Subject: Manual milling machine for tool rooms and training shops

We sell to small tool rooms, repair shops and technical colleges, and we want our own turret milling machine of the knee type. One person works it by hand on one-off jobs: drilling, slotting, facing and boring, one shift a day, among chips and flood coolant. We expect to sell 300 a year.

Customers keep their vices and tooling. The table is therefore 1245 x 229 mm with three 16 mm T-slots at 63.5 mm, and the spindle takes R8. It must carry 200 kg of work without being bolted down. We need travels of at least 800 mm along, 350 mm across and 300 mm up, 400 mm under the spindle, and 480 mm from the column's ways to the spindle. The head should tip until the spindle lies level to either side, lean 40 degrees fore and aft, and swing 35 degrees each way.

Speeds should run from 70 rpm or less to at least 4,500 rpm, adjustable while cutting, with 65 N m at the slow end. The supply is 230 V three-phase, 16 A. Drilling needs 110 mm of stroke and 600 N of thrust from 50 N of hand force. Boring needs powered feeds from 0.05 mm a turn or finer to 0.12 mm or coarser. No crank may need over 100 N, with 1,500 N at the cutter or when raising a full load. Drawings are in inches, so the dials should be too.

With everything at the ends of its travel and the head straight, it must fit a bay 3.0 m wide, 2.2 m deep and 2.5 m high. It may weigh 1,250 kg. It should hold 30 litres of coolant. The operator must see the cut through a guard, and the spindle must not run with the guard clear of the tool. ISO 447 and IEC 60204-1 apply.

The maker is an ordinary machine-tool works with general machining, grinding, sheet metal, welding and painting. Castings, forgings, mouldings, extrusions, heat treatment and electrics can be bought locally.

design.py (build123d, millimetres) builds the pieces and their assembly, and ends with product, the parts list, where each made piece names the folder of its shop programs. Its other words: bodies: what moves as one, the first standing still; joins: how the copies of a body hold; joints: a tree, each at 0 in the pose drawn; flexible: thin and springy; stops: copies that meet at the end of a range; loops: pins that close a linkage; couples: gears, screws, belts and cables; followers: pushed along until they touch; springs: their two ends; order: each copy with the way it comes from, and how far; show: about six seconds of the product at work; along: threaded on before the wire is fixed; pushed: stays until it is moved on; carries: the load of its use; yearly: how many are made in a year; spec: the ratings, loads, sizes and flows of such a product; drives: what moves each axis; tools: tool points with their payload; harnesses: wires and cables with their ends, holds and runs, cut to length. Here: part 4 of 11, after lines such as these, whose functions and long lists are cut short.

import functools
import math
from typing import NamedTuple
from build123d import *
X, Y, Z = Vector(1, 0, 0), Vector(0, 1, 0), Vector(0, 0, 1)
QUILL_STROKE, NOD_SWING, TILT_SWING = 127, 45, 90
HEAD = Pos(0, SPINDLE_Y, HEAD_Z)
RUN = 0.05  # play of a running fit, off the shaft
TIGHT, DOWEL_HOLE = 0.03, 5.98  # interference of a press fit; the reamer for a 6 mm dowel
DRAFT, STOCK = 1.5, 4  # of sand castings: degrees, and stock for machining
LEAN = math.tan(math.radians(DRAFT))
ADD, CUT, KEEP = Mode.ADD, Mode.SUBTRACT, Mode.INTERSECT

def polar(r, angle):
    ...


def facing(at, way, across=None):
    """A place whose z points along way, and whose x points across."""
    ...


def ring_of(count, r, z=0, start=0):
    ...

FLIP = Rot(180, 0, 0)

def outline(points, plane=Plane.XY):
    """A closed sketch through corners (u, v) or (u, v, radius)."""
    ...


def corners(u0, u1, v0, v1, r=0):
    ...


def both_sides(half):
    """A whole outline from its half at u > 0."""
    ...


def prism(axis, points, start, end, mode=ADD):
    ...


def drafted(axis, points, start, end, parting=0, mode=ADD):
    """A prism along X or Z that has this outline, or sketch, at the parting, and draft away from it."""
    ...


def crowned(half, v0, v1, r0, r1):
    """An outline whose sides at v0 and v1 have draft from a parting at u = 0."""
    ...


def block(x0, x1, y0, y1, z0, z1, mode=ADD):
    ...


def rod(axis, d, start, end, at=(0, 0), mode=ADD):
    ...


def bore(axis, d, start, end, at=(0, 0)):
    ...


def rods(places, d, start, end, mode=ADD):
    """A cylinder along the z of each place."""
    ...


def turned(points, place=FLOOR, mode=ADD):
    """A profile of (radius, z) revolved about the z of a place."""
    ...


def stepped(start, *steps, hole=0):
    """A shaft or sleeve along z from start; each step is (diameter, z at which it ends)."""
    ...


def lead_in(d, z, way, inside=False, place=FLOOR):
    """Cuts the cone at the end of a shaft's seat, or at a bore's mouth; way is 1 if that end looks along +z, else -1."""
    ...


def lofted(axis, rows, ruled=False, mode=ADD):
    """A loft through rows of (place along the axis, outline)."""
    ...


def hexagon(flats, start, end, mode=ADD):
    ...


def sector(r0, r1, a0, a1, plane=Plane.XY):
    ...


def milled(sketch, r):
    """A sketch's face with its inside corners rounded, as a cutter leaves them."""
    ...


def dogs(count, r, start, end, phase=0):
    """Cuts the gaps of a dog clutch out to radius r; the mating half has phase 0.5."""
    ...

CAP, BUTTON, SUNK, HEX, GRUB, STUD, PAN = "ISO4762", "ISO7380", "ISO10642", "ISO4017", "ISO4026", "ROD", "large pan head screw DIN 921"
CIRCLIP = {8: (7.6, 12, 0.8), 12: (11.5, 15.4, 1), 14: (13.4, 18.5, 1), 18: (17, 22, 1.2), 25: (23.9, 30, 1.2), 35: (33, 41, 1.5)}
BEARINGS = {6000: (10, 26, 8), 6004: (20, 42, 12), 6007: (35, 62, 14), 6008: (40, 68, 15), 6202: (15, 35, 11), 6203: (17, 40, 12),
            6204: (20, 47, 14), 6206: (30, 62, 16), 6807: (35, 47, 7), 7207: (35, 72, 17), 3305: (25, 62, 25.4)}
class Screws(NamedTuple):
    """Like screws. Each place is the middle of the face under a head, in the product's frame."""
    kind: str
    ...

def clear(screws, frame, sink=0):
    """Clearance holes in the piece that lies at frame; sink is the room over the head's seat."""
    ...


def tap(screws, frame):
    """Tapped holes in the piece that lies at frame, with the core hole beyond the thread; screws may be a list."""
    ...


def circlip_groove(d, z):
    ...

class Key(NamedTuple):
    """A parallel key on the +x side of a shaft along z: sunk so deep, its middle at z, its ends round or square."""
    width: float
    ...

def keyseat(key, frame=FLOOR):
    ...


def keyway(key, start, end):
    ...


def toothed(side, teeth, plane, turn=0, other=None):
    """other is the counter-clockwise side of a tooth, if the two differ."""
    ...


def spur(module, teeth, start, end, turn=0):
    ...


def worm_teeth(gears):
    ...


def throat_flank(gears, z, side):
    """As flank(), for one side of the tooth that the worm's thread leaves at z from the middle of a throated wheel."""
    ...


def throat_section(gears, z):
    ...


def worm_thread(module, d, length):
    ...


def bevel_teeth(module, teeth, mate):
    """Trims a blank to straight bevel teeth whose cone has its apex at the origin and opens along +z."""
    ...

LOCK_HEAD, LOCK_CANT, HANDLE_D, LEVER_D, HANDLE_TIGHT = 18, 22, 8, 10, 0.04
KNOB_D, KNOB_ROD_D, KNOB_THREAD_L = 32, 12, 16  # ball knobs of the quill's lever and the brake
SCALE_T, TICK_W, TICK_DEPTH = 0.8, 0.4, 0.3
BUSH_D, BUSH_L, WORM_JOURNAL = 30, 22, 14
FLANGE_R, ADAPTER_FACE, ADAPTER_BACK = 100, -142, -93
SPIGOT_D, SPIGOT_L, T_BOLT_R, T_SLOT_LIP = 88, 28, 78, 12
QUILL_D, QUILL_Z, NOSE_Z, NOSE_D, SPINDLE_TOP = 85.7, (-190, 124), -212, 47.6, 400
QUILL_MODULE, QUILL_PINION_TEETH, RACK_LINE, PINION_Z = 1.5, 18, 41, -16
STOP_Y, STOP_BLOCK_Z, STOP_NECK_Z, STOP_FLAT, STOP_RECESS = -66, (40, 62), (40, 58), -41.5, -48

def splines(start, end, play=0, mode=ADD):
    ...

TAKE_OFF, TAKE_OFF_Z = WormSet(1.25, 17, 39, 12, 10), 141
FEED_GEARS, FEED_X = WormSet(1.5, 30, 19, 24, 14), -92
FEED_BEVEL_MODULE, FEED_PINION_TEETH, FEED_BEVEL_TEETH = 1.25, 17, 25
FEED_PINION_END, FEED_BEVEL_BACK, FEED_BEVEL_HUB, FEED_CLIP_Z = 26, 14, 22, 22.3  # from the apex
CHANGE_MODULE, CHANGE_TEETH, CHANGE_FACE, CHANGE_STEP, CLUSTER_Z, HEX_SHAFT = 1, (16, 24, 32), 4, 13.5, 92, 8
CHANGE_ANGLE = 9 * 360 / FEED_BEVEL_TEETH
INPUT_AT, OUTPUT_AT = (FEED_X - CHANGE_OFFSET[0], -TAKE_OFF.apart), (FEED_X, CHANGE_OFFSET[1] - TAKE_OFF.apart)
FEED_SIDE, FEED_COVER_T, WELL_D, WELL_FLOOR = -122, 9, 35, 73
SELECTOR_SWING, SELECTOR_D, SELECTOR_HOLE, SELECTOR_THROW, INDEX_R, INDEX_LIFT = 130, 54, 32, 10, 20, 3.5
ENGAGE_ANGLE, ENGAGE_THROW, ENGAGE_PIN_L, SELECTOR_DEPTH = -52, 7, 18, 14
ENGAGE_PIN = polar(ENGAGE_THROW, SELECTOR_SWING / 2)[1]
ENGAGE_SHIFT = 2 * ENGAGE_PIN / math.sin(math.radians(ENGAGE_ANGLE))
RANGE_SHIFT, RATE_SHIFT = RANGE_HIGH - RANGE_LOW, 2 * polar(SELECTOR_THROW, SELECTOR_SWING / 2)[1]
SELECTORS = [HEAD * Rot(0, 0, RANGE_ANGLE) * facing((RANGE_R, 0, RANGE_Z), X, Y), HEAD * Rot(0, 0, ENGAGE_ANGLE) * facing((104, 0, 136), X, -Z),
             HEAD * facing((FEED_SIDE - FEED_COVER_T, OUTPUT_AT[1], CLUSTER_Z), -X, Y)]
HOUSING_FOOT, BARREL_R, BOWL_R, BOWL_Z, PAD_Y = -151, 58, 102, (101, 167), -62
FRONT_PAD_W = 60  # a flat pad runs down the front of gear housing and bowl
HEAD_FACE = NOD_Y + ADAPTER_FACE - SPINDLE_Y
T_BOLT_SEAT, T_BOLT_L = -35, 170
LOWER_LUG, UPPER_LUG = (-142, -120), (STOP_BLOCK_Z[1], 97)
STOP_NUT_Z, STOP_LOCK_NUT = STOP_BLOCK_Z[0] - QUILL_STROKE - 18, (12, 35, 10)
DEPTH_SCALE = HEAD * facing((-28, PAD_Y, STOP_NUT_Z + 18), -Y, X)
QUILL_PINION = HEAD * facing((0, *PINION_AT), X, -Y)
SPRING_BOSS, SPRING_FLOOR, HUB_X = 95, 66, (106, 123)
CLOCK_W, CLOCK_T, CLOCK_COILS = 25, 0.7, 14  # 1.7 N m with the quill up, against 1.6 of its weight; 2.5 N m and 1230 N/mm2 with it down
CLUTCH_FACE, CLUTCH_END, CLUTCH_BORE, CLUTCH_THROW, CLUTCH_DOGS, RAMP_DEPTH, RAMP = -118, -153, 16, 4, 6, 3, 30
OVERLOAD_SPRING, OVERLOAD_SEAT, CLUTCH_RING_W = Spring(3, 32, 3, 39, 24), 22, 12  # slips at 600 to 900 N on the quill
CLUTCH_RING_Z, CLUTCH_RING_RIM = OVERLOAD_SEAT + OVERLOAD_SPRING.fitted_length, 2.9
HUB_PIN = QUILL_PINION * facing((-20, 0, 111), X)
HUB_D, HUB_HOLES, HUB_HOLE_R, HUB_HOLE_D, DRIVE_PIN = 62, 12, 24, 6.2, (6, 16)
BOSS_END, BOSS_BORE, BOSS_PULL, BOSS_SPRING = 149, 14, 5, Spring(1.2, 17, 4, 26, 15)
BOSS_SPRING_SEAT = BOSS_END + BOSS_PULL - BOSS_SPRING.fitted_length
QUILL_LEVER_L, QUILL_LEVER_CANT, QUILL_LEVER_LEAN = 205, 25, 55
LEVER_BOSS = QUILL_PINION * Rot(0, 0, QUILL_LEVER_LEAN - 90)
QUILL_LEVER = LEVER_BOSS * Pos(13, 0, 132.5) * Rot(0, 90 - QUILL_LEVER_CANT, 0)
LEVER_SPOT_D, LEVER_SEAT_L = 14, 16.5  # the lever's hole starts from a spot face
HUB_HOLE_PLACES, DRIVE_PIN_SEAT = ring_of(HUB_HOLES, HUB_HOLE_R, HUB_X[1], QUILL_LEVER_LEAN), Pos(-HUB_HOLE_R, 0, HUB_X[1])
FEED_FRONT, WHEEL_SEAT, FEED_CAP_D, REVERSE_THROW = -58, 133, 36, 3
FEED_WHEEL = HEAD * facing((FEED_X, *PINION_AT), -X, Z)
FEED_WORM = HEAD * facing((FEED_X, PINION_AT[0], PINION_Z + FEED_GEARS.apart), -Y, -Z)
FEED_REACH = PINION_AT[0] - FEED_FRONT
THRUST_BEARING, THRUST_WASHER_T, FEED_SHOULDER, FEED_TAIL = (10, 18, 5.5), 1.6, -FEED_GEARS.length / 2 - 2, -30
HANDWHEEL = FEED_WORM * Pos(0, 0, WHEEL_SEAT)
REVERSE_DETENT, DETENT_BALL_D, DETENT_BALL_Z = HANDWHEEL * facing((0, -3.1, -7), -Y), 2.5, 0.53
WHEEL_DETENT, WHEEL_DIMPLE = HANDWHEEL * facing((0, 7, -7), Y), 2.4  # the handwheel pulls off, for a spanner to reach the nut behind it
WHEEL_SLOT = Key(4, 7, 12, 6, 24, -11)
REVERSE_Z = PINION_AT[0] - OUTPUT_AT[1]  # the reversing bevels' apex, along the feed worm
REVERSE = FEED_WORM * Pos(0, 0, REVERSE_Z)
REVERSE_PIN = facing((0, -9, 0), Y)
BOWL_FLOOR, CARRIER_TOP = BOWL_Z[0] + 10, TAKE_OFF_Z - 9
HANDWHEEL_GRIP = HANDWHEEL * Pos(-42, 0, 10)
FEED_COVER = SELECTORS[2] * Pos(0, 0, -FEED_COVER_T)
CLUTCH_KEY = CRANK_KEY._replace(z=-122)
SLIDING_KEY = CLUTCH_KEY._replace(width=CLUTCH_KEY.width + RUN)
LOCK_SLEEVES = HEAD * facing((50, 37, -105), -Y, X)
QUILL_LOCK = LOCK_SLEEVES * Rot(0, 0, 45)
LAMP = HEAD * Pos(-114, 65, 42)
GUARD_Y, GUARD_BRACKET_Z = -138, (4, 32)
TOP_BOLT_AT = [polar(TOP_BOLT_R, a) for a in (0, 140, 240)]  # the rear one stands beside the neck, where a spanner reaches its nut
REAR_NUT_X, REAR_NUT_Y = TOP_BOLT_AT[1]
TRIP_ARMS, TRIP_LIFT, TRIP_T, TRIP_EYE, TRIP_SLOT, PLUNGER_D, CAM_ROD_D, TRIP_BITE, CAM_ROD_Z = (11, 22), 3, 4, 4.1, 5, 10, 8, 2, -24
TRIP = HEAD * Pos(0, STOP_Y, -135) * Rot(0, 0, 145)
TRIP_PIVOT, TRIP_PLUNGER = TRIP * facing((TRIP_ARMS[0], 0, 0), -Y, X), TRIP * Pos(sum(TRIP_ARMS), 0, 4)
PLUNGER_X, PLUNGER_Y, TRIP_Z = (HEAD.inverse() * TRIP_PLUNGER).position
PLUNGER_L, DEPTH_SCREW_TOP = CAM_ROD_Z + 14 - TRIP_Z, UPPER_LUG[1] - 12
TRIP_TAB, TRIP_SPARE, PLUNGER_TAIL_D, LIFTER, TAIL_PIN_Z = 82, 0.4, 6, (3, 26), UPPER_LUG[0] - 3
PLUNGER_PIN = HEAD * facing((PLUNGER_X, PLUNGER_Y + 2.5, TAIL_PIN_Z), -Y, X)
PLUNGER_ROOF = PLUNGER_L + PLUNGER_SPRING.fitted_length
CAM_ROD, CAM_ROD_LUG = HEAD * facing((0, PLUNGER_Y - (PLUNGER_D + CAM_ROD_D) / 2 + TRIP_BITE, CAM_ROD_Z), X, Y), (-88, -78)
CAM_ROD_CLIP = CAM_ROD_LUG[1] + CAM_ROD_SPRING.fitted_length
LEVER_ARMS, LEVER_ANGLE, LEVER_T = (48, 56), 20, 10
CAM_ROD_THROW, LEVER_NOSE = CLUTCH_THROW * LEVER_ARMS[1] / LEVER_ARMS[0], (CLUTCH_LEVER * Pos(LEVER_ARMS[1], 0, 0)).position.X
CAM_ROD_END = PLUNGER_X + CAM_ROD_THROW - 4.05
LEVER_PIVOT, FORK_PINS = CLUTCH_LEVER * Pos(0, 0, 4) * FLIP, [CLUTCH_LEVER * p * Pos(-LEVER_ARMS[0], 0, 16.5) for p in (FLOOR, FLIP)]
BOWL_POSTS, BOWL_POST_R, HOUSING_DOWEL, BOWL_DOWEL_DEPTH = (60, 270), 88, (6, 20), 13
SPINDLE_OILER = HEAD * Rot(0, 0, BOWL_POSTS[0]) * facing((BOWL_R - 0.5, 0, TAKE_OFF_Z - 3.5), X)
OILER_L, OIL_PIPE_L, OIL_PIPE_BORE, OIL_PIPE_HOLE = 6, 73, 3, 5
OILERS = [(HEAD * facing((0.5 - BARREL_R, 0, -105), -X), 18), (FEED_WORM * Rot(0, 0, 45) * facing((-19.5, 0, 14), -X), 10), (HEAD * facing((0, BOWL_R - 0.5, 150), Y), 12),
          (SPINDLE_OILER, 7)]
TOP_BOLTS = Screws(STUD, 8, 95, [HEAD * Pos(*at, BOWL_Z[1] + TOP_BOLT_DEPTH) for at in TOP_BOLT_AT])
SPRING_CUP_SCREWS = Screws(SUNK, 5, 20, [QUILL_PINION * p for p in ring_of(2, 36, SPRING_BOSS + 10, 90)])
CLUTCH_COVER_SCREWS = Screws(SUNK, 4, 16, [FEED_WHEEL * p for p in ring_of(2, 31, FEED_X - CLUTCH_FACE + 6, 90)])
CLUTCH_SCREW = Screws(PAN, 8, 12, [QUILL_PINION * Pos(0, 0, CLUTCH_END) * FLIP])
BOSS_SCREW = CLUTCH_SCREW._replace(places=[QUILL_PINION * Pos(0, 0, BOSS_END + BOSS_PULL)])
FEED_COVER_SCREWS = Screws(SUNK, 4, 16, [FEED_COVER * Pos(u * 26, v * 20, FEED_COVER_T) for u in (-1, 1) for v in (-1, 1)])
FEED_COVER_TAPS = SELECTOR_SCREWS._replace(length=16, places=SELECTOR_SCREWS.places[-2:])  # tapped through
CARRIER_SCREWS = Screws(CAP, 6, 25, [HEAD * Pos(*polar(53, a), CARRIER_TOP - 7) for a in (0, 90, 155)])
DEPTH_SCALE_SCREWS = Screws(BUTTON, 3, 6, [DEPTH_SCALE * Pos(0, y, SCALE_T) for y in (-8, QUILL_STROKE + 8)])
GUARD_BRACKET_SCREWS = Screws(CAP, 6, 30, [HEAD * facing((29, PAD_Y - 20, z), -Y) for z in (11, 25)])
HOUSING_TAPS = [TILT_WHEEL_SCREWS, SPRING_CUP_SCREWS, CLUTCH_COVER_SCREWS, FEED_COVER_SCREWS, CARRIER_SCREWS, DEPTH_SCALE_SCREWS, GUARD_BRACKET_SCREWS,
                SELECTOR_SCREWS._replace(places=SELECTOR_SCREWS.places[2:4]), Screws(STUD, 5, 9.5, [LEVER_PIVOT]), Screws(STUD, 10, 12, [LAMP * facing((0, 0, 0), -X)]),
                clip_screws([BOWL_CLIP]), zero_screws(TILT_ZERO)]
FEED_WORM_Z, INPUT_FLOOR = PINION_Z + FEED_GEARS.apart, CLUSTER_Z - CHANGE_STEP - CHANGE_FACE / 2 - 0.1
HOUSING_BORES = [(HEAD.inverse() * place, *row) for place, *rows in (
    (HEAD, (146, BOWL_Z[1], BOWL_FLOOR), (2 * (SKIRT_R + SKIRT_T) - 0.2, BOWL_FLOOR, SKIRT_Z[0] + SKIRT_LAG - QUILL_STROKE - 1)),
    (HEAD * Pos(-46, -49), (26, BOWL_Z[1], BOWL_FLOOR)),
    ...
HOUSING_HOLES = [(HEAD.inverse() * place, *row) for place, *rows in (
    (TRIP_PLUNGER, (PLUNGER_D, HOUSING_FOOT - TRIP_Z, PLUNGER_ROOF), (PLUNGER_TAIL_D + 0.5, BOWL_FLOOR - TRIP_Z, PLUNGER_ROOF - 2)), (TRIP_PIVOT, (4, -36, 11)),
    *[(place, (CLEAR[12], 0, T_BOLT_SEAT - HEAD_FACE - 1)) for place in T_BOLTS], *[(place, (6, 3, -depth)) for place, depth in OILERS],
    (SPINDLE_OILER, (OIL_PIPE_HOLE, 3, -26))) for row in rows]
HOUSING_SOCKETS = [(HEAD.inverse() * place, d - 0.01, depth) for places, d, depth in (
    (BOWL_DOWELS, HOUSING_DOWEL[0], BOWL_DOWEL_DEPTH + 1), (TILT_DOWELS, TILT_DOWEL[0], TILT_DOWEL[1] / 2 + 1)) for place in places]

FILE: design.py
# Its pockets: the side they open to, their outline and their floor
HOUSING_POCKETS = [("-Y", corners(-20, 20, LOWER_LUG[1], UPPER_LUG[0], 5), STOP_RECESS), ("-Y", corners(-10.1, 10.1, STOP_NUT_Z + 6, UPPER_LUG[0], 4), -38),
                   ("-Y", corners(CAM_ROD_LUG[1], -38, CAM_ROD_Z - 15, CAM_ROD_Z + 9, 3), -42),
                   ("-Y", corners(PLUNGER_X - 2.5, PLUNGER_X + 2.5, TAIL_PIN_Z - TRIP_LIFT - 2.5, TAIL_PIN_Z + 2.5, 2), PLUNGER_Y),
                   *[("-X", corners(OUTPUT_AT[1] - half, OUTPUT_AT[1] + half, CLUSTER_Z - 23, CLUSTER_Z + 23, 4), floor) for half, floor in ((20, FEED_X - WELL_D / 2 - 0.5), (8, FEED_X))],
                   ("-Z", [(*tuple((HEAD.inverse() * TRIP * Pos(u, v)).position)[:2], r) for u, v, r in corners(-8, TRIP_TAB, -TRIP_SLOT / 2, TRIP_SLOT / 2, 2)], TRIP_Z + 3)]
# Its flats, each milled along an axis: between the depth stop's lugs, under the lever's ear and for the three nuts under the bowl
HOUSING_FLATS = [("X", corners(-100, PAD_Y, LOWER_LUG[1], UPPER_LUG[0]), -50, 50), ("X", corners(-2, 18, PINION_Z - 4, PINION_Z + 4), -145, FEED_SIDE + 4),
                 ("X", corners(REAR_NUT_Y - 20, REAR_NUT_Y + 24, 92, BOWL_Z[0]), -110, REAR_NUT_X + 16), ("X", corners(-105, -65, 92, BOWL_Z[0]), -100, -33), ("Y", corners(76, 105, 92, BOWL_Z[0]), -75, 75)]


def quill_housing_core():
    """The quill's bore, the bowl of the feed gears with its wells, the reversing gears' room and two rooms in the neck"""
    with BuildPart() as core:
        turned([(0, BOWL_FLOOR + 2), (BOWL_R - 9, BOWL_FLOOR + 2, 6), (BOWL_R - 9, 215), (0, 215)])
        rods([Pos(*at) for at in TOP_BOLT_AT + [polar(BOWL_POST_R, a) for a in BOWL_POSTS]], 22, BOWL_FLOOR, BOWL_Z[1] + 3, CUT)
        rod("Z", QUILL_D - 2 * STOCK, -205, BOWL_Z[1])
        for at in (INPUT_AT, OUTPUT_AT):
            rod("Z", WELL_D - 6, INPUT_FLOOR + 3, 215, at)
        rod("Z", 19, FEED_WORM_Z, BOWL_FLOOR, OUTPUT_AT)
        rod("Y", FEED_CAP_D - 7, FEED_FRONT + 16, 0, (FEED_X, FEED_WORM_Z))
        for low, high in ((-58, PINION_Z - 20), (PINION_Z + 20, 58)):
            prism("Z", both_sides([(19, 20), (19, 50, 5), (40, 50, 8), (40, 90, 8)]), low, high)
        drafted("X", corners(-150, 150, -205, 215), -150, 150, mode=KEEP)
    return core.part


def side_boss(x, z, r, front, back, sides):
    """A boss along y, joined to the parting by a web of its own width."""
    with BuildPart() as boss:
        prism("Y", crowned(x + r, z - r - LEAN * x, z + r + LEAN * x, r - 1, r - 1), front - 5, back + 5)
        drafted("X", corners(front - LEAN * x, back + LEAN * x, z - 2 * r, z + 2 * r), *[s * (x + 2 * r) for s in sides], mode=KEEP)
    add(boss.part)


def side_block(y0, y1, z0, z1, r, x):
    """It reaches from the parting to x, where it has these sizes."""
    more = -x * LEAN
    drafted("X", corners(y0 - more, y1 + more, z0 - more, z1 + more, r + more), x, 0)


def quill_housing_casting():
    """It parts at x = 0."""
    pinion, lock, engage, lamp, pivot = (HEAD.inverse() * p for p in (QUILL_PINION, QUILL_LOCK, SELECTORS[1], LAMP, LEVER_PIVOT))
    bolt, back = polar(T_BOLT_R, 45)[0], facing((0, 0, 0), Y, Z)
    with BuildPart() as bowl:
        rod("Z", 2 * BOWL_R, 90, 180)
        prism("Z", crowned(FRONT_PAD_W / 2, -BOWL_R - 2, -80, 3, 3), 90, 180)
        for at in (INPUT_AT, OUTPUT_AT):
            rod("Z", WELL_D + 12, 90, 180, at)
        drafted("X", corners(-150, 150, BOWL_Z[0] - 4, BOWL_Z[1] + 5.5), -150, 150, mode=KEEP)
    with BuildPart() as flange:
        rods([back], 2 * FLANGE_R, 70, 120)
        drafted("X", corners(HEAD_FACE - 20, HEAD_FACE + 5, -150, 150), -150, 150, mode=KEEP)
    with BuildPart() as casting:
        turned([(0, -160), (BARREL_R - 4.5, -160), (BARREL_R, -135), (BARREL_R, 76, 20), (72, BOWL_Z[0] + 2), (0, BOWL_Z[0] + 2)])
        rods([back], SPIGOT_D + 6, HEAD_FACE, 150)
        drafted("X", corners(-100, HEAD_FACE + SPIGOT_L + STOCK, HOUSING_FOOT - STOCK, 150), -100, 100, mode=KEEP)
        add([bowl.part, flange.part])
        lofted("Y", [(0, crowned(56, -79, 77, 20, 20)), (HEAD_FACE - 15, crowned(68, -73, 73, 24, 24))], ruled=True)
        for z in (-bolt, bolt):
            side_boss(bolt, z, 18, T_BOLT_SEAT - 2, HEAD_FACE - 10, (-1, 1))
        # pad and lugs of the depth stop
        drafted("X", corners(PAD_Y - 3, -20, LOWER_LUG[1] - 5, BOWL_Z[0] + 2), -37, 37)
        for (low, high), plan in (((LOWER_LUG[0] - 1, LOWER_LUG[1] + 3), [(44, -36), (30, STOP_Y - 20, 12)]), ((UPPER_LUG[0] - 3, BOWL_Z[0] + 2), [(30, -50), (24, STOP_Y - 18, 10)])):
            with BuildPart():
                prism("Z", [*plan, (0, plan[1][1] - LEAN * plan[1][0]), *both_sides(plan)[2:]], low, high)
                drafted("X", corners(-100, 0, low, high), -50, 50, mode=KEEP)
        # bosses: clock spring, quill lock, feed wheel, feed worm, lamp, selector
        turned([(0, 0), (49, 0), (43, SPRING_BOSS + 3), (0, SPRING_BOSS + 3)], pinion)
        side_boss(lock.position.X, lock.position.Z, 17, lock.position.Y - 81, lock.position.Y, (0, 1))
        turned([(0, 0), (39.5, 0), (36, CLUTCH_FACE - 3), (0, CLUTCH_FACE - 3)], pinion)
        side_boss(-FEED_X, FEED_WORM_Z, 20, 0, HEAD_FACE - 10, (-1, 0))
        turned([(0, -3), (12, -3), (15, -lamp.position.X), (0, -lamp.position.X)], lamp * facing((0, 0, 0), X))
        loft([Pos(x, 0, 0) * engage * Pos(0, 0, 1.5) * Face(Wire.make_circle(SELECTOR_D / 2 + more)) for x, more in ((0, 1), (-40, 2.7))], ruled=True)
        # feed box, with its cover's pad, the cam rod's rib and the clutch lever's ear
        side_block(FEED_FRONT - 1.5, 25, -10, 123, 12, FEED_SIDE + 2)
        side_block(OUTPUT_AT[1] - 34, OUTPUT_AT[1] + 34, CLUSTER_Z - 30, CLUSTER_Z + 30, 10, FEED_SIDE - 3)
        side_block(PAD_Y, -46, CAM_ROD_Z - 8, 0, 6, CAM_ROD_LUG[0])
        side_block(pivot.position.Y - 6.5, pivot.position.Y + 6.5, pivot.position.Z - 3, pivot.position.Z + 16, 3, pivot.position.X - 7)
        side_block(5, 30, PINION_Z - 6, 0, 3, CLUTCH_FACE + 2)
        side_block(70, HEAD_FACE - 12, -44, 0, 3, -85)
        for r, mouth, floor in ((28, SPRING_BOSS + 8, SPRING_FLOOR + 3), (23, CLUTCH_FACE - 8, FEED_X + 7)):
            turned([(0, mouth), (r, mouth), (r - 1.5, floor, 4), (0, floor)], pinion, CUT)
        add(quill_housing_core(), mode=CUT)
    return casting.part


def make_quill_housing():
    back = facing((0, 0, 0), Y, Z)
    with BuildPart() as housing:
        add(quill_housing_casting())
        block(-150, 150, -150, HEAD_FACE + SPIGOT_L, HOUSING_FOOT, BOWL_Z[1], KEEP)
        turned(corners((SPIGOT_D - RUN) / 2, FLANGE_R + 20, HEAD_FACE, 150), back, CUT)
        block(-150, FEED_SIDE, -70, 50, 50, 140, CUT)
        bore("Z", QUILL_D, HOUSING_FOOT, BOWL_Z[1])
        lead_in(QUILL_D, HOUSING_FOOT, -1, inside=True)
        for axis, points, start, end in HOUSING_FLATS:
            prism(axis, points, start, end, CUT)
        for side, points, floor in HOUSING_POCKETS:
            prism(side[1], points, -160, floor, CUT)
        for place, d, start, end in HOUSING_BORES + HOUSING_HOLES:
            rods([place], d, start, end, CUT)
        for place, d in ((TRIP_PLUNGER * Pos(0, 0, PLUNGER_ROOF), PLUNGER_D), (SPINDLE_OILER * FLIP * Pos(0, 0, OILERS[3][1]), 6)):
            turned([(0, 0), (d / 2, 0), (0, 0.3 * d)], HEAD.inverse() * place, mode=CUT)  # the drill's point, where a smaller hole goes on
        for place, d, depth in HOUSING_SOCKETS:
            rods([place], d, -depth, 0, CUT)
        rods([HEAD.inverse() * FEED_WORM], FEED_CAP_D, REVERSE_Z + 10, FEED_REACH, CUT)
        clear(TOP_BOLTS, HEAD)
        tap(HOUSING_TAPS, HEAD)
    return housing.part


def make_t_bolt():
    with BuildPart() as bolt:
        block(-11, 11, -11, 11, -8, 0)
        rod("Z", 12, 0, T_BOLT_L)
    return bolt.part


def make_depth_screw():
    """Its slit rides on the trip lever, which keeps it from turning."""
    with BuildPart() as screw:
        stepped(TRIP_Z - 3, (12 - RUN, LOWER_LUG[1] + 4), (12, UPPER_LUG[0] - 2), (10 - RUN, DEPTH_SCREW_TOP))
        circlip_groove(12, LOWER_LUG[1])
        block(-9, 9, -TRIP_SLOT / 2, TRIP_SLOT / 2, TRIP_Z - 3, TRIP_Z, CUT)
    return screw.part


def make_trip_lever():
    with BuildPart() as lever:
        with BuildSketch():
            Polygon(*[p[:2] for p in corners(-TRIP_ARMS[0], TRIP_TAB, -4, 2)], align=None)
            with Locations((0, 0), (TRIP_TAB, -1)):
                Circle(5)
            with Locations((-TRIP_ARMS[0], 0), (TRIP_ARMS[1], 0)):
                Circle(4)
            Circle(TRIP_EYE / 2, mode=CUT)
        extrude(amount=TRIP_T)
    return lever.part


def make_trip_plunger():
    """Until the feed is engaged, the shoulder over its neck rests on the cam rod. Its tail passes through the spring."""
    level = CAM_ROD_Z - TRIP_Z
    shoulder = level + math.sqrt((CAM_ROD_D - TRIP_BITE) * TRIP_BITE) + TRIP_SPARE
    with BuildPart() as plunger:
        stepped(0, (PLUNGER_D - RUN, level - 6), (PLUNGER_D - 2 * TRIP_BITE - 0.2, shoulder), (PLUNGER_D - RUN, PLUNGER_L), (PLUNGER_TAIL_D, TAIL_PIN_Z + 7 - TRIP_Z))
        rods([TRIP_PLUNGER.inverse() * PLUNGER_PIN], LIFTER[0], -1, PLUNGER_TAIL_D, CUT)
    return plunger.part

def make_cam_rod():
    """The clutch lever's nose lies between its knob and its collar."""
    r, knob, collar = (CAM_ROD_D - RUN) / 2, LEVER_NOSE - LEVER_T / 2, LEVER_NOSE + LEVER_T / 2 + 0.1
    with BuildPart() as bar:
        turned([(0, knob - 28), (11, knob - 28, 2), (11, knob - 20), (6, knob - 20), (6, knob - 4), (12, knob - 4), (12, knob), (r, knob),
                (r, collar), (12, collar), (12, collar + 4), (r, collar + 4), (r, CAM_ROD_END), (0, CAM_ROD_END)])
        circlip_groove(CAM_ROD_D, CAM_ROD_CLIP)
    return bar.part


FORK_TINE = [(26, 21, 10), (-7, 21, 0), (-7, 29, 3), (35, 29, 11)]
CLUTCH_LEVER_SIDE = [*[(x - LEVER_ARMS[0], s * z, r) for s in (-1, 1) for x, z, r in FORK_TINE[::s]], (35 - LEVER_ARMS[0], 3.9, 5.5), (10, 3.9),
                     (LEVER_ARMS[1] + 5.5, -4), (LEVER_ARMS[1] + 5.5, -12), (35 - LEVER_ARMS[0], -12, 5.5)]


def clutch_lever_plan():
    with BuildSketch() as plan:
        Polygon(*[(x, s * w / 2) for s in (-1, 1) for x, w in ((-LEVER_ARMS[0] - 7, LEVER_T), (10, LEVER_T), (LEVER_ARMS[1], 6))[::-s]], align=None)
        with Locations((LEVER_ARMS[1], 0)):
            Circle(LEVER_T / 2)
    return milled(plan.sketch, 4.5)


def make_clutch_lever():
    """Its origin lies on its pivot; the fork's two pins run in the clutch ring."""
    with BuildPart() as lever:
        prism("Y", CLUTCH_LEVER_SIDE, -LEVER_T / 2, LEVER_T / 2)
        extrude(clutch_lever_plan(), 30, both=True, mode=KEEP)
        bore("Z", 6.05, -30, 30)
        bore("Z", DOWEL_HOLE, -30, 30, (-LEVER_ARMS[0], 0))
    return lever.part


def make_shoulder_screw():
    with BuildPart() as screw:
        stepped(-9.5, (5, 0), (6, 16), (10, 20.5))
        hexagon(3, 18, 21, CUT)
    return screw.part


def make_oiler():
    with BuildPart() as oiler:
        turned([(0.9, -OILER_L), (3 + TIGHT / 4, -OILER_L), (3 + TIGHT / 4, 0), (1.3, 0), (1.3, -0.6), (0, -0.1), (0, -3), (0.9, -3)])
    return oiler.part


def make_oil_pipe():
    """Its collar is shut in under the spindle's oiler, so that it can't reach the worm."""
    with BuildPart() as pipe:
        stepped(0, (5.8, 1), (OIL_PIPE_HOLE - 0.2, OIL_PIPE_L), hole=OIL_PIPE_BORE)
    return pipe.part


def make_stop_nut():
    """Twenty divisions of 0.05 on a thread M12 x 1."""
    with BuildPart() as nut:
        turned([(6, 0), (16, 0), (16, 17), (15, 18), (6, 18)])
        rods(ring_of(20, 16.2), 1, 13, 18, CUT)
    return nut.part


def make_depth_scale():
    with BuildPart() as scale:
        prism("Z", corners(-7, 7, -14, QUILL_STROKE + 14, 2), 0, SCALE_T)
        for step, length in ((1, 4), (5, 7)):
            with Locations(*[(7, 2.54 * k, SCALE_T) for k in range(0, 51, step)]):
                Box(2 * length, TICK_W, 2 * TICK_DEPTH, mode=CUT)
        clear(DEPTH_SCALE_SCREWS, DEPTH_SCALE)
    return scale.part


def make_lock_sleeve(start, end, hole):
    """One of the two sleeves that the quill lock draws against the quill."""
    with BuildPart() as sleeve:
        stepped(start, (22 - RUN, end), hole=hole)
        rods([LOCK_SLEEVES.inverse() * HEAD], QUILL_D, HOUSING_FOOT, 0, CUT)
    return sleeve.part


def make_quill_pinion():
    with BuildPart() as shaft:
        stepped(CLUTCH_END, (CLUTCH_BORE - RUN, FEED_X - 8), (20 - RUN, 32), (31 - RUN, SPRING_FLOOR), (22, SPRING_BOSS - 0.1), (18 - RUN, HUB_X[1] - 0.5),
                (BOSS_BORE - RUN, BOSS_END + BOSS_PULL))
        spur(QUILL_MODULE, QUILL_PINION_TEETH, -13.9, 13.9)
        keyseat(CLUTCH_KEY)
        prism("X", corners(-1, 1, SPRING_FLOOR + 2, SPRING_BOSS + 2, 0.99), 9, 12, CUT)  # slit for the spring's inner hook
        rods([QUILL_PINION.inverse() * HUB_PIN], 5, 0, 40, CUT)
        tap([CLUTCH_SCREW, BOSS_SCREW], QUILL_PINION)
    return shaft.part


def make_clock_spring():
    """Hooked into the shaft and the cup. It runs outward against the turn that lowers the quill, which so winds it tighter."""
    first, step, halves, t = 11.6, 0.56, 2 * CLOCK_COILS, CLOCK_T / 2
    with BuildPart() as spring:
        for k in range(halves):
            r, centre = first + step * (k + 0.5), step / 2 * (1 if k % 2 else -1)
            extrude(sector(r - t, r + t, -180 * (k + 1), -180 * k, Plane((centre, 0, 0))), CLOCK_W, dir=Z)
        last = first + step * halves
        block(9.1, first + t, -t, t, 0, CLOCK_W)
        block(last - t, 30.5, -t, t, 0, CLOCK_W)
    return spring.part


def make_spring_cup():
    with BuildPart() as cup:
        stepped(SPRING_FLOOR + 1, (62 - RUN, SPRING_BOSS), (85, SPRING_BOSS + 10), hole=18)
        bore("Z", 57, SPRING_FLOOR, SPRING_BOSS)
        block(27, 32, -0.5, 0.5, SPRING_FLOOR, SPRING_BOSS, CUT)
        clear(SPRING_CUP_SCREWS, QUILL_PINION)
    return cup.part


def make_lever_hub():
    with BuildPart() as hub:
        stepped(HUB_X[0], (40, HUB_X[1] - 7), (HUB_D, HUB_X[1]), hole=18)
        rods([QUILL_PINION.inverse() * HUB_PIN], 5, -1, 41, CUT)
        rods(HUB_HOLE_PLACES, HUB_HOLE_D, -7, 0, CUT)
    return hub.part


def make_lever_boss():
    with BuildPart() as boss:
        stepped(HUB_X[1], (HUB_D, BOSS_END), hole=BOSS_BORE)
        chamfer(boss.edges().filter_by(GeomType.CIRCLE).group_by(SortBy.RADIUS)[-1], 0.8)
        bore("Z", BOSS_SPRING.outer + 0.5, BOSS_SPRING_SEAT, BOSS_END)
        rods([DRIVE_PIN_SEAT], DOWEL_HOLE, 0, DRIVE_PIN[1] - BOSS_PULL + 2, CUT)
        rods([LEVER_BOSS.inverse() * QUILL_LEVER], KNOB_ROD_D, 0, LEVER_SEAT_L, CUT)
        rods([LEVER_BOSS.inverse() * QUILL_LEVER], LEVER_SPOT_D, LEVER_SEAT_L, 30, CUT)
    return boss.part


def make_quill_lever():
    r, tight = KNOB_ROD_D / 2, (KNOB_ROD_D + HANDLE_TIGHT) / 2
    with BuildPart() as lever:
        turned([(0, 0), (tight - 1, 0), (tight, 1), (tight, 24), (r, 26), (r, QUILL_LEVER_L - 1), (r - 1, QUILL_LEVER_L), (0, QUILL_LEVER_L)])
    return lever.part


def ramp_flank(h):
    """The corner, on the x axis, of a gap's section at h over half its depth."""
    return -(h * math.tan(math.radians(RAMP)) + 0.03) / math.sin(math.pi / 2 / CLUTCH_DOGS)


def ramps(place, r):
    """Cuts the gaps of the feed clutch under the face at a place. Their flanks lean, so that an overload pushes the halves apart."""
    spread = math.tan(math.pi / 2 / CLUTCH_DOGS)
    with BuildPart() as gap:
        lofted("Z", [(h - RAMP_DEPTH / 2, [(x, s * spread * (x - ramp_flank(h))) for s, x in ((-1, 6), (-1, r), (1, r), (1, 6))]) for h in (-RAMP_DEPTH / 2, RAMP_DEPTH / 2)], ruled=True)
    add([place * p * gap.part for p in ring_of(CLUTCH_DOGS, 0)], mode=CUT)


WHEEL_RAMPS = Pos(0, 0, FEED_GEARS.face / 2 + 4.5)
CLUTCH_RAMPS = WHEEL_RAMPS * Pos(0, 0, CLUTCH_THROW - RAMP_DEPTH) * FLIP


def make_feed_wheel():
    """Turns freely on the pinion's shaft until the clutch takes its dogs."""
    with BuildPart() as wheel:
        worm_teeth(FEED_GEARS)
        rod("Z", 34, -9.9, WHEEL_RAMPS.position.Z)
        ramps(WHEEL_RAMPS, 18)
        bore("Z", 20, -10, 20)
    return wheel.part


def make_feed_clutch():
    """Slides on its key. Its ring pushes it in through the overload spring, and it couples the pinion to the worm wheel."""
    with BuildPart() as clutch:
        stepped(CLUTCH_RAMPS.position.Z, (34 - RUN, OVERLOAD_SEAT), (25 - RUN, FEED_X - CLUTCH_END), hole=CLUTCH_BORE)
        ramps(CLUTCH_RAMPS, 18)
        circlip_groove(25, CLUTCH_RING_Z + CLUTCH_RING_W)
        keyway(SLIDING_KEY, 0, FEED_X - CLUTCH_END)
    return clutch.part


def make_clutch_ring():
    with BuildPart() as ring:
        stepped(0, (40, CLUTCH_RING_RIM), (32, CLUTCH_RING_W - CLUTCH_RING_RIM), (40, CLUTCH_RING_W), hole=25)
    return ring.part


def make_clutch_cover():
    face = FEED_X - CLUTCH_FACE
    with BuildPart() as cover:
        stepped(FEED_GEARS.face / 2 + 0.1, (40, 13), (52 - RUN, face), (72, face + 6), hole=34.1)
        clear(CLUTCH_COVER_SCREWS, FEED_WHEEL)
    return cover.part


def make_feed_worm():
    """Hollow for the reversing rod, whose pin drives it through a slot."""
    half = FEED_GEARS.length / 2
    with BuildPart() as worm:
        add(worm_thread(FEED_GEARS.module, FEED_GEARS.d, FEED_GEARS.length))
        stepped(FEED_TAIL, (THRUST_BEARING[0] - RUN, FEED_SHOULDER), (15, half + 2), (WORM_JOURNAL - RUN, WHEEL_SEAT + 8))
        lead_in(THRUST_BEARING[0] - RUN, FEED_TAIL, -1)
        bore("Z", 6, REVERSE_Z - 12, WHEEL_SEAT + 8)
        prism("Y", corners(-1.53, 1.53, REVERSE_Z - REVERSE_THROW - 1.5, REVERSE_Z + REVERSE_THROW + 1.5, 1.5), -8, 8, CUT)
        circlip_groove(14, REVERSE_Z + FEED_CLIP_Z)
        rods([FEED_WORM.inverse() * REVERSE_DETENT], 4, -2, 10, CUT)
        rods([FEED_WORM.inverse() * WHEEL_DETENT], WHEEL_DIMPLE, -6, 1, CUT)
    return worm.part


def make_thrust_race():
    """The housing washer of the thrust bearing, with its balls and cage."""
    d, outside, height = THRUST_BEARING
    with BuildPart() as race:
        stepped(0, (outside, THRUST_WASHER_T), (outside - 0.4, height - THRUST_WASHER_T), hole=d + 0.2)
    return race.part


def make_handwheel():
    """The open slot in its hub takes the reversing detent's body, and its own sprung ball keeps it on."""
    with BuildPart() as wheel:
        turned([(7, -13), (12, -13), (12, 0, 2), (34, 3), (49, 3, 6), (49, 22, 6), (35, 22, 5), (33, 10, 3), (13, 8), (7, 8)])
        keyseat(WHEEL_SLOT, Rot(0, 0, -90))
        rods([HANDWHEEL.inverse() * WHEEL_DETENT], 4, -2, 6, CUT)
        rods([HANDWHEEL.inverse() * HANDWHEEL_GRIP], HANDLE_D, 0, 15, CUT)
    return wheel.part


def make_reverse_rod():
    """Three grooves for the detent: down, neutral, up."""
    mouth, detent = WHEEL_SEAT + 8 - REVERSE_Z, (REVERSE.inverse() * REVERSE_DETENT).position.Z
    with BuildPart() as bar:
        stepped(-6, (6 - RUN, mouth + 4), (9, mouth + 20), (12, mouth + 48))
        chamfer(bar.edges().group_by(Axis.Z)[-1], 1)
        for z in (detent - REVERSE_THROW, detent, detent + REVERSE_THROW):
            turned([(3.1, z - 1.25), (1.85, z), (3.1, z + 1.25)], mode=CUT)
        rods([REVERSE_PIN], 3, 0, 18, CUT)
    return bar.part


def make_ball_plunger():
    with BuildPart() as plunger:
        rod("Z", 4, 0, 9)
        bore("Z", 2.6, 0, 5.5)
        block(-2, 2, -0.3, 0.3, 8.3, 9, CUT)
    return plunger.part


def make_ball(d):
    with BuildPart() as ball:
        Sphere(d / 2)
    return ball.part


def make_feed_cover():
    with BuildPart() as cover:
        prism("Z", corners(-33, 33, -29, 29, 8), 0, FEED_COVER_T)
        bore("Z", SELECTOR_HOLE, 0, FEED_COVER_T)
        clear(FEED_COVER_SCREWS, FEED_COVER)
        tap(FEED_COVER_TAPS, FEED_COVER)
    return cover.part


# ======================================================================== Power feed

TAKE_OFF_WORM = HEAD * facing((0, 0, TAKE_OFF_Z), Z, -Y)
TAKE_OFF_SHAFT = HEAD * facing((0, -TAKE_OFF.apart, TAKE_OFF_Z), X, Y)
INPUT_SHAFT = HEAD * Pos(*INPUT_AT, TAKE_OFF_Z) * Rot(0, 0, CHANGE_ANGLE) * FLIP
OUTPUT_SHAFT = Pos(REVERSE.position) * Rot(0, 0, CHANGE_ANGLE + 180)
FEED_PINIONS = [facing(INPUT_SHAFT.position, X, Z), facing(REVERSE.position, Z, Y)]
FEED_PINION_PIN = facing((-8, 0, 21.5), X)
REVERSE_BEVELS = [REVERSE * Rot(0, 0, 180), REVERSE * FLIP]
FIXED_GEARS = [HEAD * Pos(*INPUT_AT, CLUSTER_Z + k * CHANGE_STEP) * Rot(0, 0, CHANGE_ANGLE) for k in (0, -1, 1)]
SLIDING_GEARS = [HEAD * Pos(*OUTPUT_AT, CLUSTER_Z - RATE_SHIFT / 2 + k * CHANGE_FACE) * Rot(0, 0, CHANGE_ANGLE + 180) for k in (1, -1, 0)]
TAKE_OFF_BORE = HEX_SHAFT + 0.15  # the wheel slides on drawn hexagon bar
WORM_CHAMFER = (3, 1.7)  # takes the thin ends off the take-off worm's thread: on the radius, and along the axis
FORK_ARM, FORK_ROD_X, FORK_ROD_Y, CARRIER_ROOF = 3, -36, -50, QUILL_Z[1] + 1
FORK_HALF = TAKE_OFF.face / 2 + 0.1 + FORK_ARM
CARRIER_LUGS = [(INPUT_AT[0] + FEED_PINION_END + RUN, ENGAGE_SHIFT - FORK_HALF), (FORK_HALF, FORK_HALF + 10)]
FORK_ROD = HEAD * facing((FORK_ROD_X, FORK_ROD_Y, TAKE_OFF_Z), X)
FEED_PINION_BLANK = [(4, 12), (6.5, 12), (8.4, 10.8), (11.6, 14.9), (9, 16.7), (8, 16.7), (8, FEED_PINION_END - 0.5), (6.5, FEED_PINION_END), (4, FEED_PINION_END)]
FEED_BEVEL_BLANK = [(0, 8.9), (10.4, 8.9), (11.7, 6.9), (16.3, 9.6), (14.5, 12.3), (14.5, FEED_BEVEL_BACK), (0, FEED_BEVEL_BACK)]
GEAR_SPACER, RATE_FORK = (9.3, 13, CHANGE_STEP - CHANGE_FACE), (1.5 * CHANGE_FACE + 0.1, -WELL_D / 2 - 0.5 - RUN)
INPUT_HEXAGON, OUTPUT_HEXAGON = [TAKE_OFF_Z - CLUSTER_Z + s * (CHANGE_STEP + CHANGE_FACE / 2) for s in (-1, 1)], (WELL_FLOOR - FEED_WORM_Z, BOWL_FLOOR - 0.2 - FEED_WORM_Z)
CARRIER_SEAT, CARRIER_PARTING = TAKE_OFF_Z - FEED_BEVEL_BACK - RUN, BOWL_FLOOR - 0.5
# The worm runs in an open ball bearing, in a boss that hangs into the quill's mouth; two screw heads hold its outer ring down
WORM_SEAT, WORM_BOSS, WORM_LIP_D = (CARRIER_TOP - 2 - BEARINGS[6807][2], CARRIER_TOP - 2), (60, CARRIER_ROOF - 4), 44
WORM_CLIP_Z = WORM_SEAT[0] - CIRCLIP[35][2] - TAKE_OFF_Z
WORM_BEARING_SCREWS = Screws(PAN, 5, 6, [HEAD * Pos(*polar(28, a), WORM_SEAT[1]) for a in (10, 170)])
CARRIER_DRAIN = Pos(*polar(26.5, BOWL_POSTS[0]), CARRIER_TOP)


def feed_carrier_casting():
    sole, (left, right) = BOWL_FLOOR - 2.5, CARRIER_LUGS
    with BuildSketch() as arm:
        for start, end in ((INPUT_AT, OUTPUT_AT), ((-40, -16), INPUT_AT)):
            SlotCenterPoint((Vector(start) + Vector(end)) / 2, end, 22)
    with BuildSketch() as disc:
        Circle(62)
    with BuildPart() as casting:
        drafted("Z", disc.sketch, sole, CARRIER_TOP - 1, CARRIER_PARTING)
        prism("X", [(-70, TAKE_OFF_Z - 12.5), (-19, TAKE_OFF_Z - 12.5), (-17, CARRIER_TOP), (-70, CARRIER_TOP)], -70, 70, CUT)
        drafted("Z", arm.sketch, sole, CARRIER_SEAT + 1.5, CARRIER_PARTING)
        for start, end in ((left[0] - 2.5, left[1] + 2.5), (right[0] - 2.5, right[1] + 2.5)):
            drafted("Z", corners(start, end, FORK_ROD_Y - 7, -21.5, 3), sole, TAKE_OFF_Z + 9, CARRIER_PARTING)
    return casting.part


def make_feed_carrier():
    """Bridges the quill, and carries the worm and the three shafts."""
    with BuildPart() as carrier:
        add(feed_carrier_casting())
        split(bisect_by=Plane.XY.offset(BOWL_FLOOR))
        block(-110, CARRIER_LUGS[0][0] - 7, -60, 30, CARRIER_SEAT, TAKE_OFF_Z, CUT)
        for start, end in CARRIER_LUGS:
            block(start - 3, start, -60, -20, CARRIER_TOP, BOWL_Z[1], CUT)
            block(end, end + 3, -60, -20, CARRIER_TOP, BOWL_Z[1], CUT)
        bore("Z", QUILL_D + 2, BOWL_FLOOR, WORM_BOSS[1])
        turned(corners(WORM_BOSS[0] / 2, QUILL_D / 2 + 1, BOWL_FLOOR, CARRIER_ROOF), mode=CUT)
        bore("Z", WORM_LIP_D, BOWL_FLOOR, CARRIER_TOP)
        bore("Z", BEARINGS[6807][1], WORM_SEAT[0], BOWL_Z[1])
        rods(WORM_BEARING_SCREWS.within(HEAD), 14, 0, 3, CUT)
        rods(WORM_BEARING_SCREWS.within(HEAD), WORM_BEARING_SCREWS.d, -12, 0, CUT)
        rods([CARRIER_DRAIN], 3, -14, 0, CUT)
        bore("Z", 12, BOWL_FLOOR, CARRIER_SEAT, INPUT_AT)
        bore("Z", 8, BOWL_FLOOR, CARRIER_SEAT, OUTPUT_AT)
        for d, lug in zip((8, 10), CARRIER_LUGS):
            bore("X", d, *lug, (-TAKE_OFF.apart, TAKE_OFF_Z))
            bore("X", 6.1, *lug, (FORK_ROD_Y, TAKE_OFF_Z))
        clear(CARRIER_SCREWS, HEAD, sink=8)
    return carrier.part


def make_take_off_worm():
    """The spindle's splines slide through it."""
    (step, length), half, tip = WORM_CHAMFER, TAKE_OFF.length / 2, TAKE_OFF.d / 2 + TAKE_OFF.module
    with BuildPart() as broach:
        splines(WORM_CLIP_Z - 3, TAKE_OFF.length, RUN)
    with BuildPart() as worm:
        add(worm_thread(TAKE_OFF.module, TAKE_OFF.d, TAKE_OFF.length))
        for s in (-1, 1):
            turned([(tip - 2 * step, s * (half + length)), (tip + step, s * (half + length)), (tip + step, s * (half - 2 * length))], mode=CUT)
        stepped(WORM_CLIP_Z - 1.5, (35, WORM_SEAT[1] - TAKE_OFF_Z), (38, WORM_SEAT[1] + 1.5 - TAKE_OFF_Z), (35, 0))
        circlip_groove(35, WORM_CLIP_Z)
        add(broach.part, rotation=(0, 0, 90), mode=CUT)
    return worm.part


def make_hex_gear(module, teeth, face, turn):
    with BuildPart() as gear:
        spur(module, teeth, -face / 2, face / 2, turn)
        hexagon(HEX_SHAFT + RUN, -face, face, CUT)
    return gear.part


def make_take_off_wheel():
    """The half that comes into mesh last is throated and bears on a line, 250 to 350 N/mm2 at the clutch's limit. The leading ends of the teeth are pointed."""
    half, middle, twist = TAKE_OFF.face / 2, throat_flank(TAKE_OFF, 0, 1), math.degrees(2 / (TAKE_OFF.d * TAKE_OFF.teeth))
    point = [(r - 0.3 * (r - middle[0][0]), 0.4 * a) for r, a in middle]
    with BuildPart() as wheel:
        loft([*[throat_section(TAKE_OFF, k * half / 3) for k in range(-3, 1)],
              *[toothed(side, TAKE_OFF.teeth, Plane.XY.offset(z), twist * z) for side, z in ((middle, half / 2), (point, half))]], ruled=True)
        hexagon(TAKE_OFF_BORE, -half, half, CUT)
    return wheel.part


def make_change_gear(teeth):
    return make_hex_gear(CHANGE_MODULE, teeth, CHANGE_FACE, 90 / teeth)


def make_take_off_shaft():
    with BuildPart() as shaft:
        stepped(INPUT_AT[0] + 13, (8 - RUN, 0), (6 - RUN, CARRIER_LUGS[1][1]))
        hexagon(HEX_SHAFT, CARRIER_LUGS[0][1] + RUN, CARRIER_LUGS[1][0] - RUN)
        rods([TAKE_OFF_SHAFT.inverse() * FEED_PINIONS[0] * FEED_PINION_PIN], 3, 0, 16, CUT)
    return shaft.part


def make_feed_pinion():
    with BuildPart() as pinion:
        turned(FEED_PINION_BLANK)
        bevel_teeth(FEED_BEVEL_MODULE, FEED_PINION_TEETH, FEED_BEVEL_TEETH)
        rods([FEED_PINION_PIN], 3, -1, 17, CUT)
    return pinion.part


def feed_bevel():
    turned(FEED_BEVEL_BLANK)
    bevel_teeth(FEED_BEVEL_MODULE, FEED_BEVEL_TEETH, FEED_PINION_TEETH)


def make_input_shaft():
    with BuildPart() as shaft:
        feed_bevel()
        stepped(FEED_BEVEL_BACK, (12 - RUN, INPUT_HEXAGON[0]), (8 - RUN, TAKE_OFF_Z - WELL_FLOOR + 8))
        hexagon(HEX_SHAFT, *INPUT_HEXAGON)
    return shaft.part


def make_output_shaft():
    with BuildPart() as shaft:
        stepped(13, (8 - RUN, FEED_PINION_END), (10, FEED_PINION_END + BEARINGS[6000][2]), (13, OUTPUT_HEXAGON[0]), (8 - RUN, OUTPUT_HEXAGON[1] + 12))
        hexagon(HEX_SHAFT, *OUTPUT_HEXAGON)
        rods([OUTPUT_SHAFT.inverse() * FEED_PINIONS[1] * FEED_PINION_PIN], 3, 0, 16, CUT)
    return shaft.part


def make_reverse_bevel():
    with BuildPart() as wheel:
        feed_bevel()
        rod("Z", 23 - RUN, FEED_BEVEL_BACK, FEED_BEVEL_HUB)
        dogs(6, 9, 8, 11.5)
        bore("Z", WORM_JOURNAL + 0.2, 0, FEED_BEVEL_HUB)
    return wheel.part


def make_reverse_clutch():
    with BuildPart() as clutch:
        stepped(-8.3, (19, 8.3), hole=WORM_JOURNAL)
        dogs(6, 10, 5.7, 8.3, phase=0.5)
        dogs(6, 10, -8.3, -5.7, phase=0.5)
        rods([REVERSE_PIN], 3, -1, 19, CUT)
    return clutch.part


def make_feed_cap():
    """M36 x 1.5; it carries the feed worm and the front bevel. Its origin is the bevels' apex."""
    seat = FEED_REACH - REVERSE_Z
    with BuildPart() as cap:
        rod("Z", FEED_CAP_D, FEED_BEVEL_BACK + RUN, seat)
        hexagon(41, seat, seat + 6)
        bore("Z", 23, 0, FEED_CLIP_Z + CIRCLIP[14][2] + RUN)
        bore("Z", WORM_JOURNAL, 0, seat + 6)
    return cap.part


def jaw_point(r, v):
    """Along the engaging crank's axis, and to the side of its pin."""
    return tuple((Rot(0, 0, ENGAGE_ANGLE) * Pos(r, ENGAGE_PIN + v)).position)[:2]


FORK_JAW = [jaw_point(83, -9), jaw_point(89, -9), jaw_point(89, 9), jaw_point(83, 9)]


def make_engage_fork():
    """Its rod slides in the carrier; the crank's pin works in the jaw at the end of its tail."""
    z, tip, gap, heel = TAKE_OFF_Z, 4 - TAKE_OFF.apart, FORK_HALF - FORK_ARM, jaw_point(83, 2.5)
    with BuildPart() as fork:
        prism("Z", [(-FORK_HALF, FORK_JAW[0][1]), (*FORK_JAW[0], 3.2), *FORK_JAW[1:], (*heel, 3.2), (FORK_HALF, heel[1], 3.2), (FORK_HALF, tip),
                    (gap, tip), (gap, -45.5, 3.2), (-gap, -45.5, 3.2), (-gap, tip), (-FORK_HALF, tip)], z - 8, z + 8)
        prism("Z", FORK_JAW, z - 17, z)
        prism("X", corners(-TAKE_OFF.apart - 5, 0, z - 4.8, z + 4.8, 4.5), -FORK_HALF, FORK_HALF, CUT)
        extrude(outline(corners(-2, 15, ENGAGE_PIN - 4.05, ENGAGE_PIN + 4.05, 3.2), Plane(HEAD.inverse() * SELECTORS[1])), 45, both=True, mode=CUT)
        bore("X", DOWEL_HOLE, -FORK_HALF, FORK_HALF, (FORK_ROD_Y, z))
    return fork.part


def make_rate_fork():
    """Slides in the window under the feed cover; its origin is the middle of the three gears."""
    (gap, face), back = RATE_FORK, FEED_SIDE - FEED_X + RUN
    half = gap + FORK_ARM
    with BuildPart() as fork:
        block(back, face, RUN - 20, 20 - RUN, -half, half)
        for s in (-1, 1):
            block(face, 1, -7, 7, s * gap, s * half)
        prism("Z", corners(-5, 10, -4.8, 4.8, 4.5), -half, half, CUT)
        block(back, back + 5.2, -16, 16, -half, half, CUT)
        prism("X", corners(-2, 16, -4.05, 4.05, 3.5), back, back + 10.2, CUT)
    return fork.part


# ======================================================================== Guard and lamp

GUARD_R, GUARD_T, GUARD_SPAN, GUARD_BAND_Z, SHIELD_Z, GUARD_ROD_D = 143, 4, 104, (-209, -191), (-330, -194), 12
GUARD_BAND_FRONT = both_sides([(150, GUARD_BAND_Z[0]), (150, GUARD_BAND_Z[1]), (42, GUARD_BAND_Z[1], 10), (4, GUARD_BAND_Z[1] + 23, 3)])
GUARD_RANGE, GUARD_ROD_TOP, GUARD_DOG_D, GUARD_PLAY = (-45, 110), 90, 4, 0.02
GUARD_CLAMP = HEAD * facing((-GUARD_ROD_D / 2 + 2, GUARD_Y, sum(GUARD_BRACKET_Z) / 2), -X)
GUARD_BOSS_D, GUARD_BOSS_BACK, GUARD_BOSS_Z, GUARD_SENSOR_Z, GUARD_SAFE_LIFT = 24, GUARD_Y + 14, -22, -10, 85
GUARD_SENSOR = HEAD * facing((0, GUARD_Y + GUARD_ROD_D / 2 + 0.8, GUARD_SENSOR_Z), Y)
GUARD_SENSOR_NUT = HEAD * facing((0, GUARD_BOSS_BACK, GUARD_SENSOR_Z), Y)
GUARD_FLAT = (GUARD_SENSOR_Z - GUARD_RANGE[1] - 8, GUARD_SENSOR_Z - GUARD_SAFE_LIFT)
GUARD_GROOVE = Key(GUARD_DOG_D, 3, GUARD_RANGE[1] - GUARD_RANGE[0] + GUARD_DOG_D, 2, GUARD_ROD_D, (sum(GUARD_BRACKET_Z) - sum(GUARD_RANGE)) / 2)
SHIELD_SCREW_Z, SHIELD_SCREW_ANGLES = -202, range(-98, 99, 49)
SHIELD_SCREWS = Screws(BUTTON, 4, 2 * GUARD_T, [HEAD * Rot(0, 0, a - 90) * facing((GUARD_R - GUARD_T, 0, SHIELD_SCREW_Z), -X) for a in SHIELD_SCREW_ANGLES])
GUARD_ROD_SCREWS, GUARD_SEAT_Z = Screws(BUTTON, 5, 12, [HEAD * facing((0, -GUARD_R - GUARD_T, GUARD_BAND_Z[1] + z), -Y) for z in (5, 16)]), GUARD_BAND_Z[1] + 25


def make_guard_bracket():
    """Bridges the depth stop."""
    with BuildPart() as bracket:
        prism("Z", [(21, PAD_Y), (37, PAD_Y), (37, -96, 6), (14, -118, 10), (14, GUARD_Y - 13, 10), (-16, GUARD_Y - 13, 6), (-16, -118, 6), (10, -90, 6), (21, -84, 4)], *GUARD_BRACKET_Z)
        prism("Z", corners(-GUARD_BOSS_D / 2, GUARD_BOSS_D / 2, GUARD_Y - 12, GUARD_BOSS_BACK, 7), GUARD_BOSS_Z, GUARD_BRACKET_Z[0])
        bore("Z", GUARD_ROD_D, GUARD_BOSS_Z, GUARD_BRACKET_Z[1], (0, GUARD_Y))
        rods([HEAD.inverse() * GUARD_SENSOR], 8, -4, 10, CUT)
        rods([HEAD.inverse() * GUARD_CLAMP], 6, 0, 15, CUT)
        clear(GUARD_BRACKET_SCREWS, HEAD, sink=40)
    return bracket.part
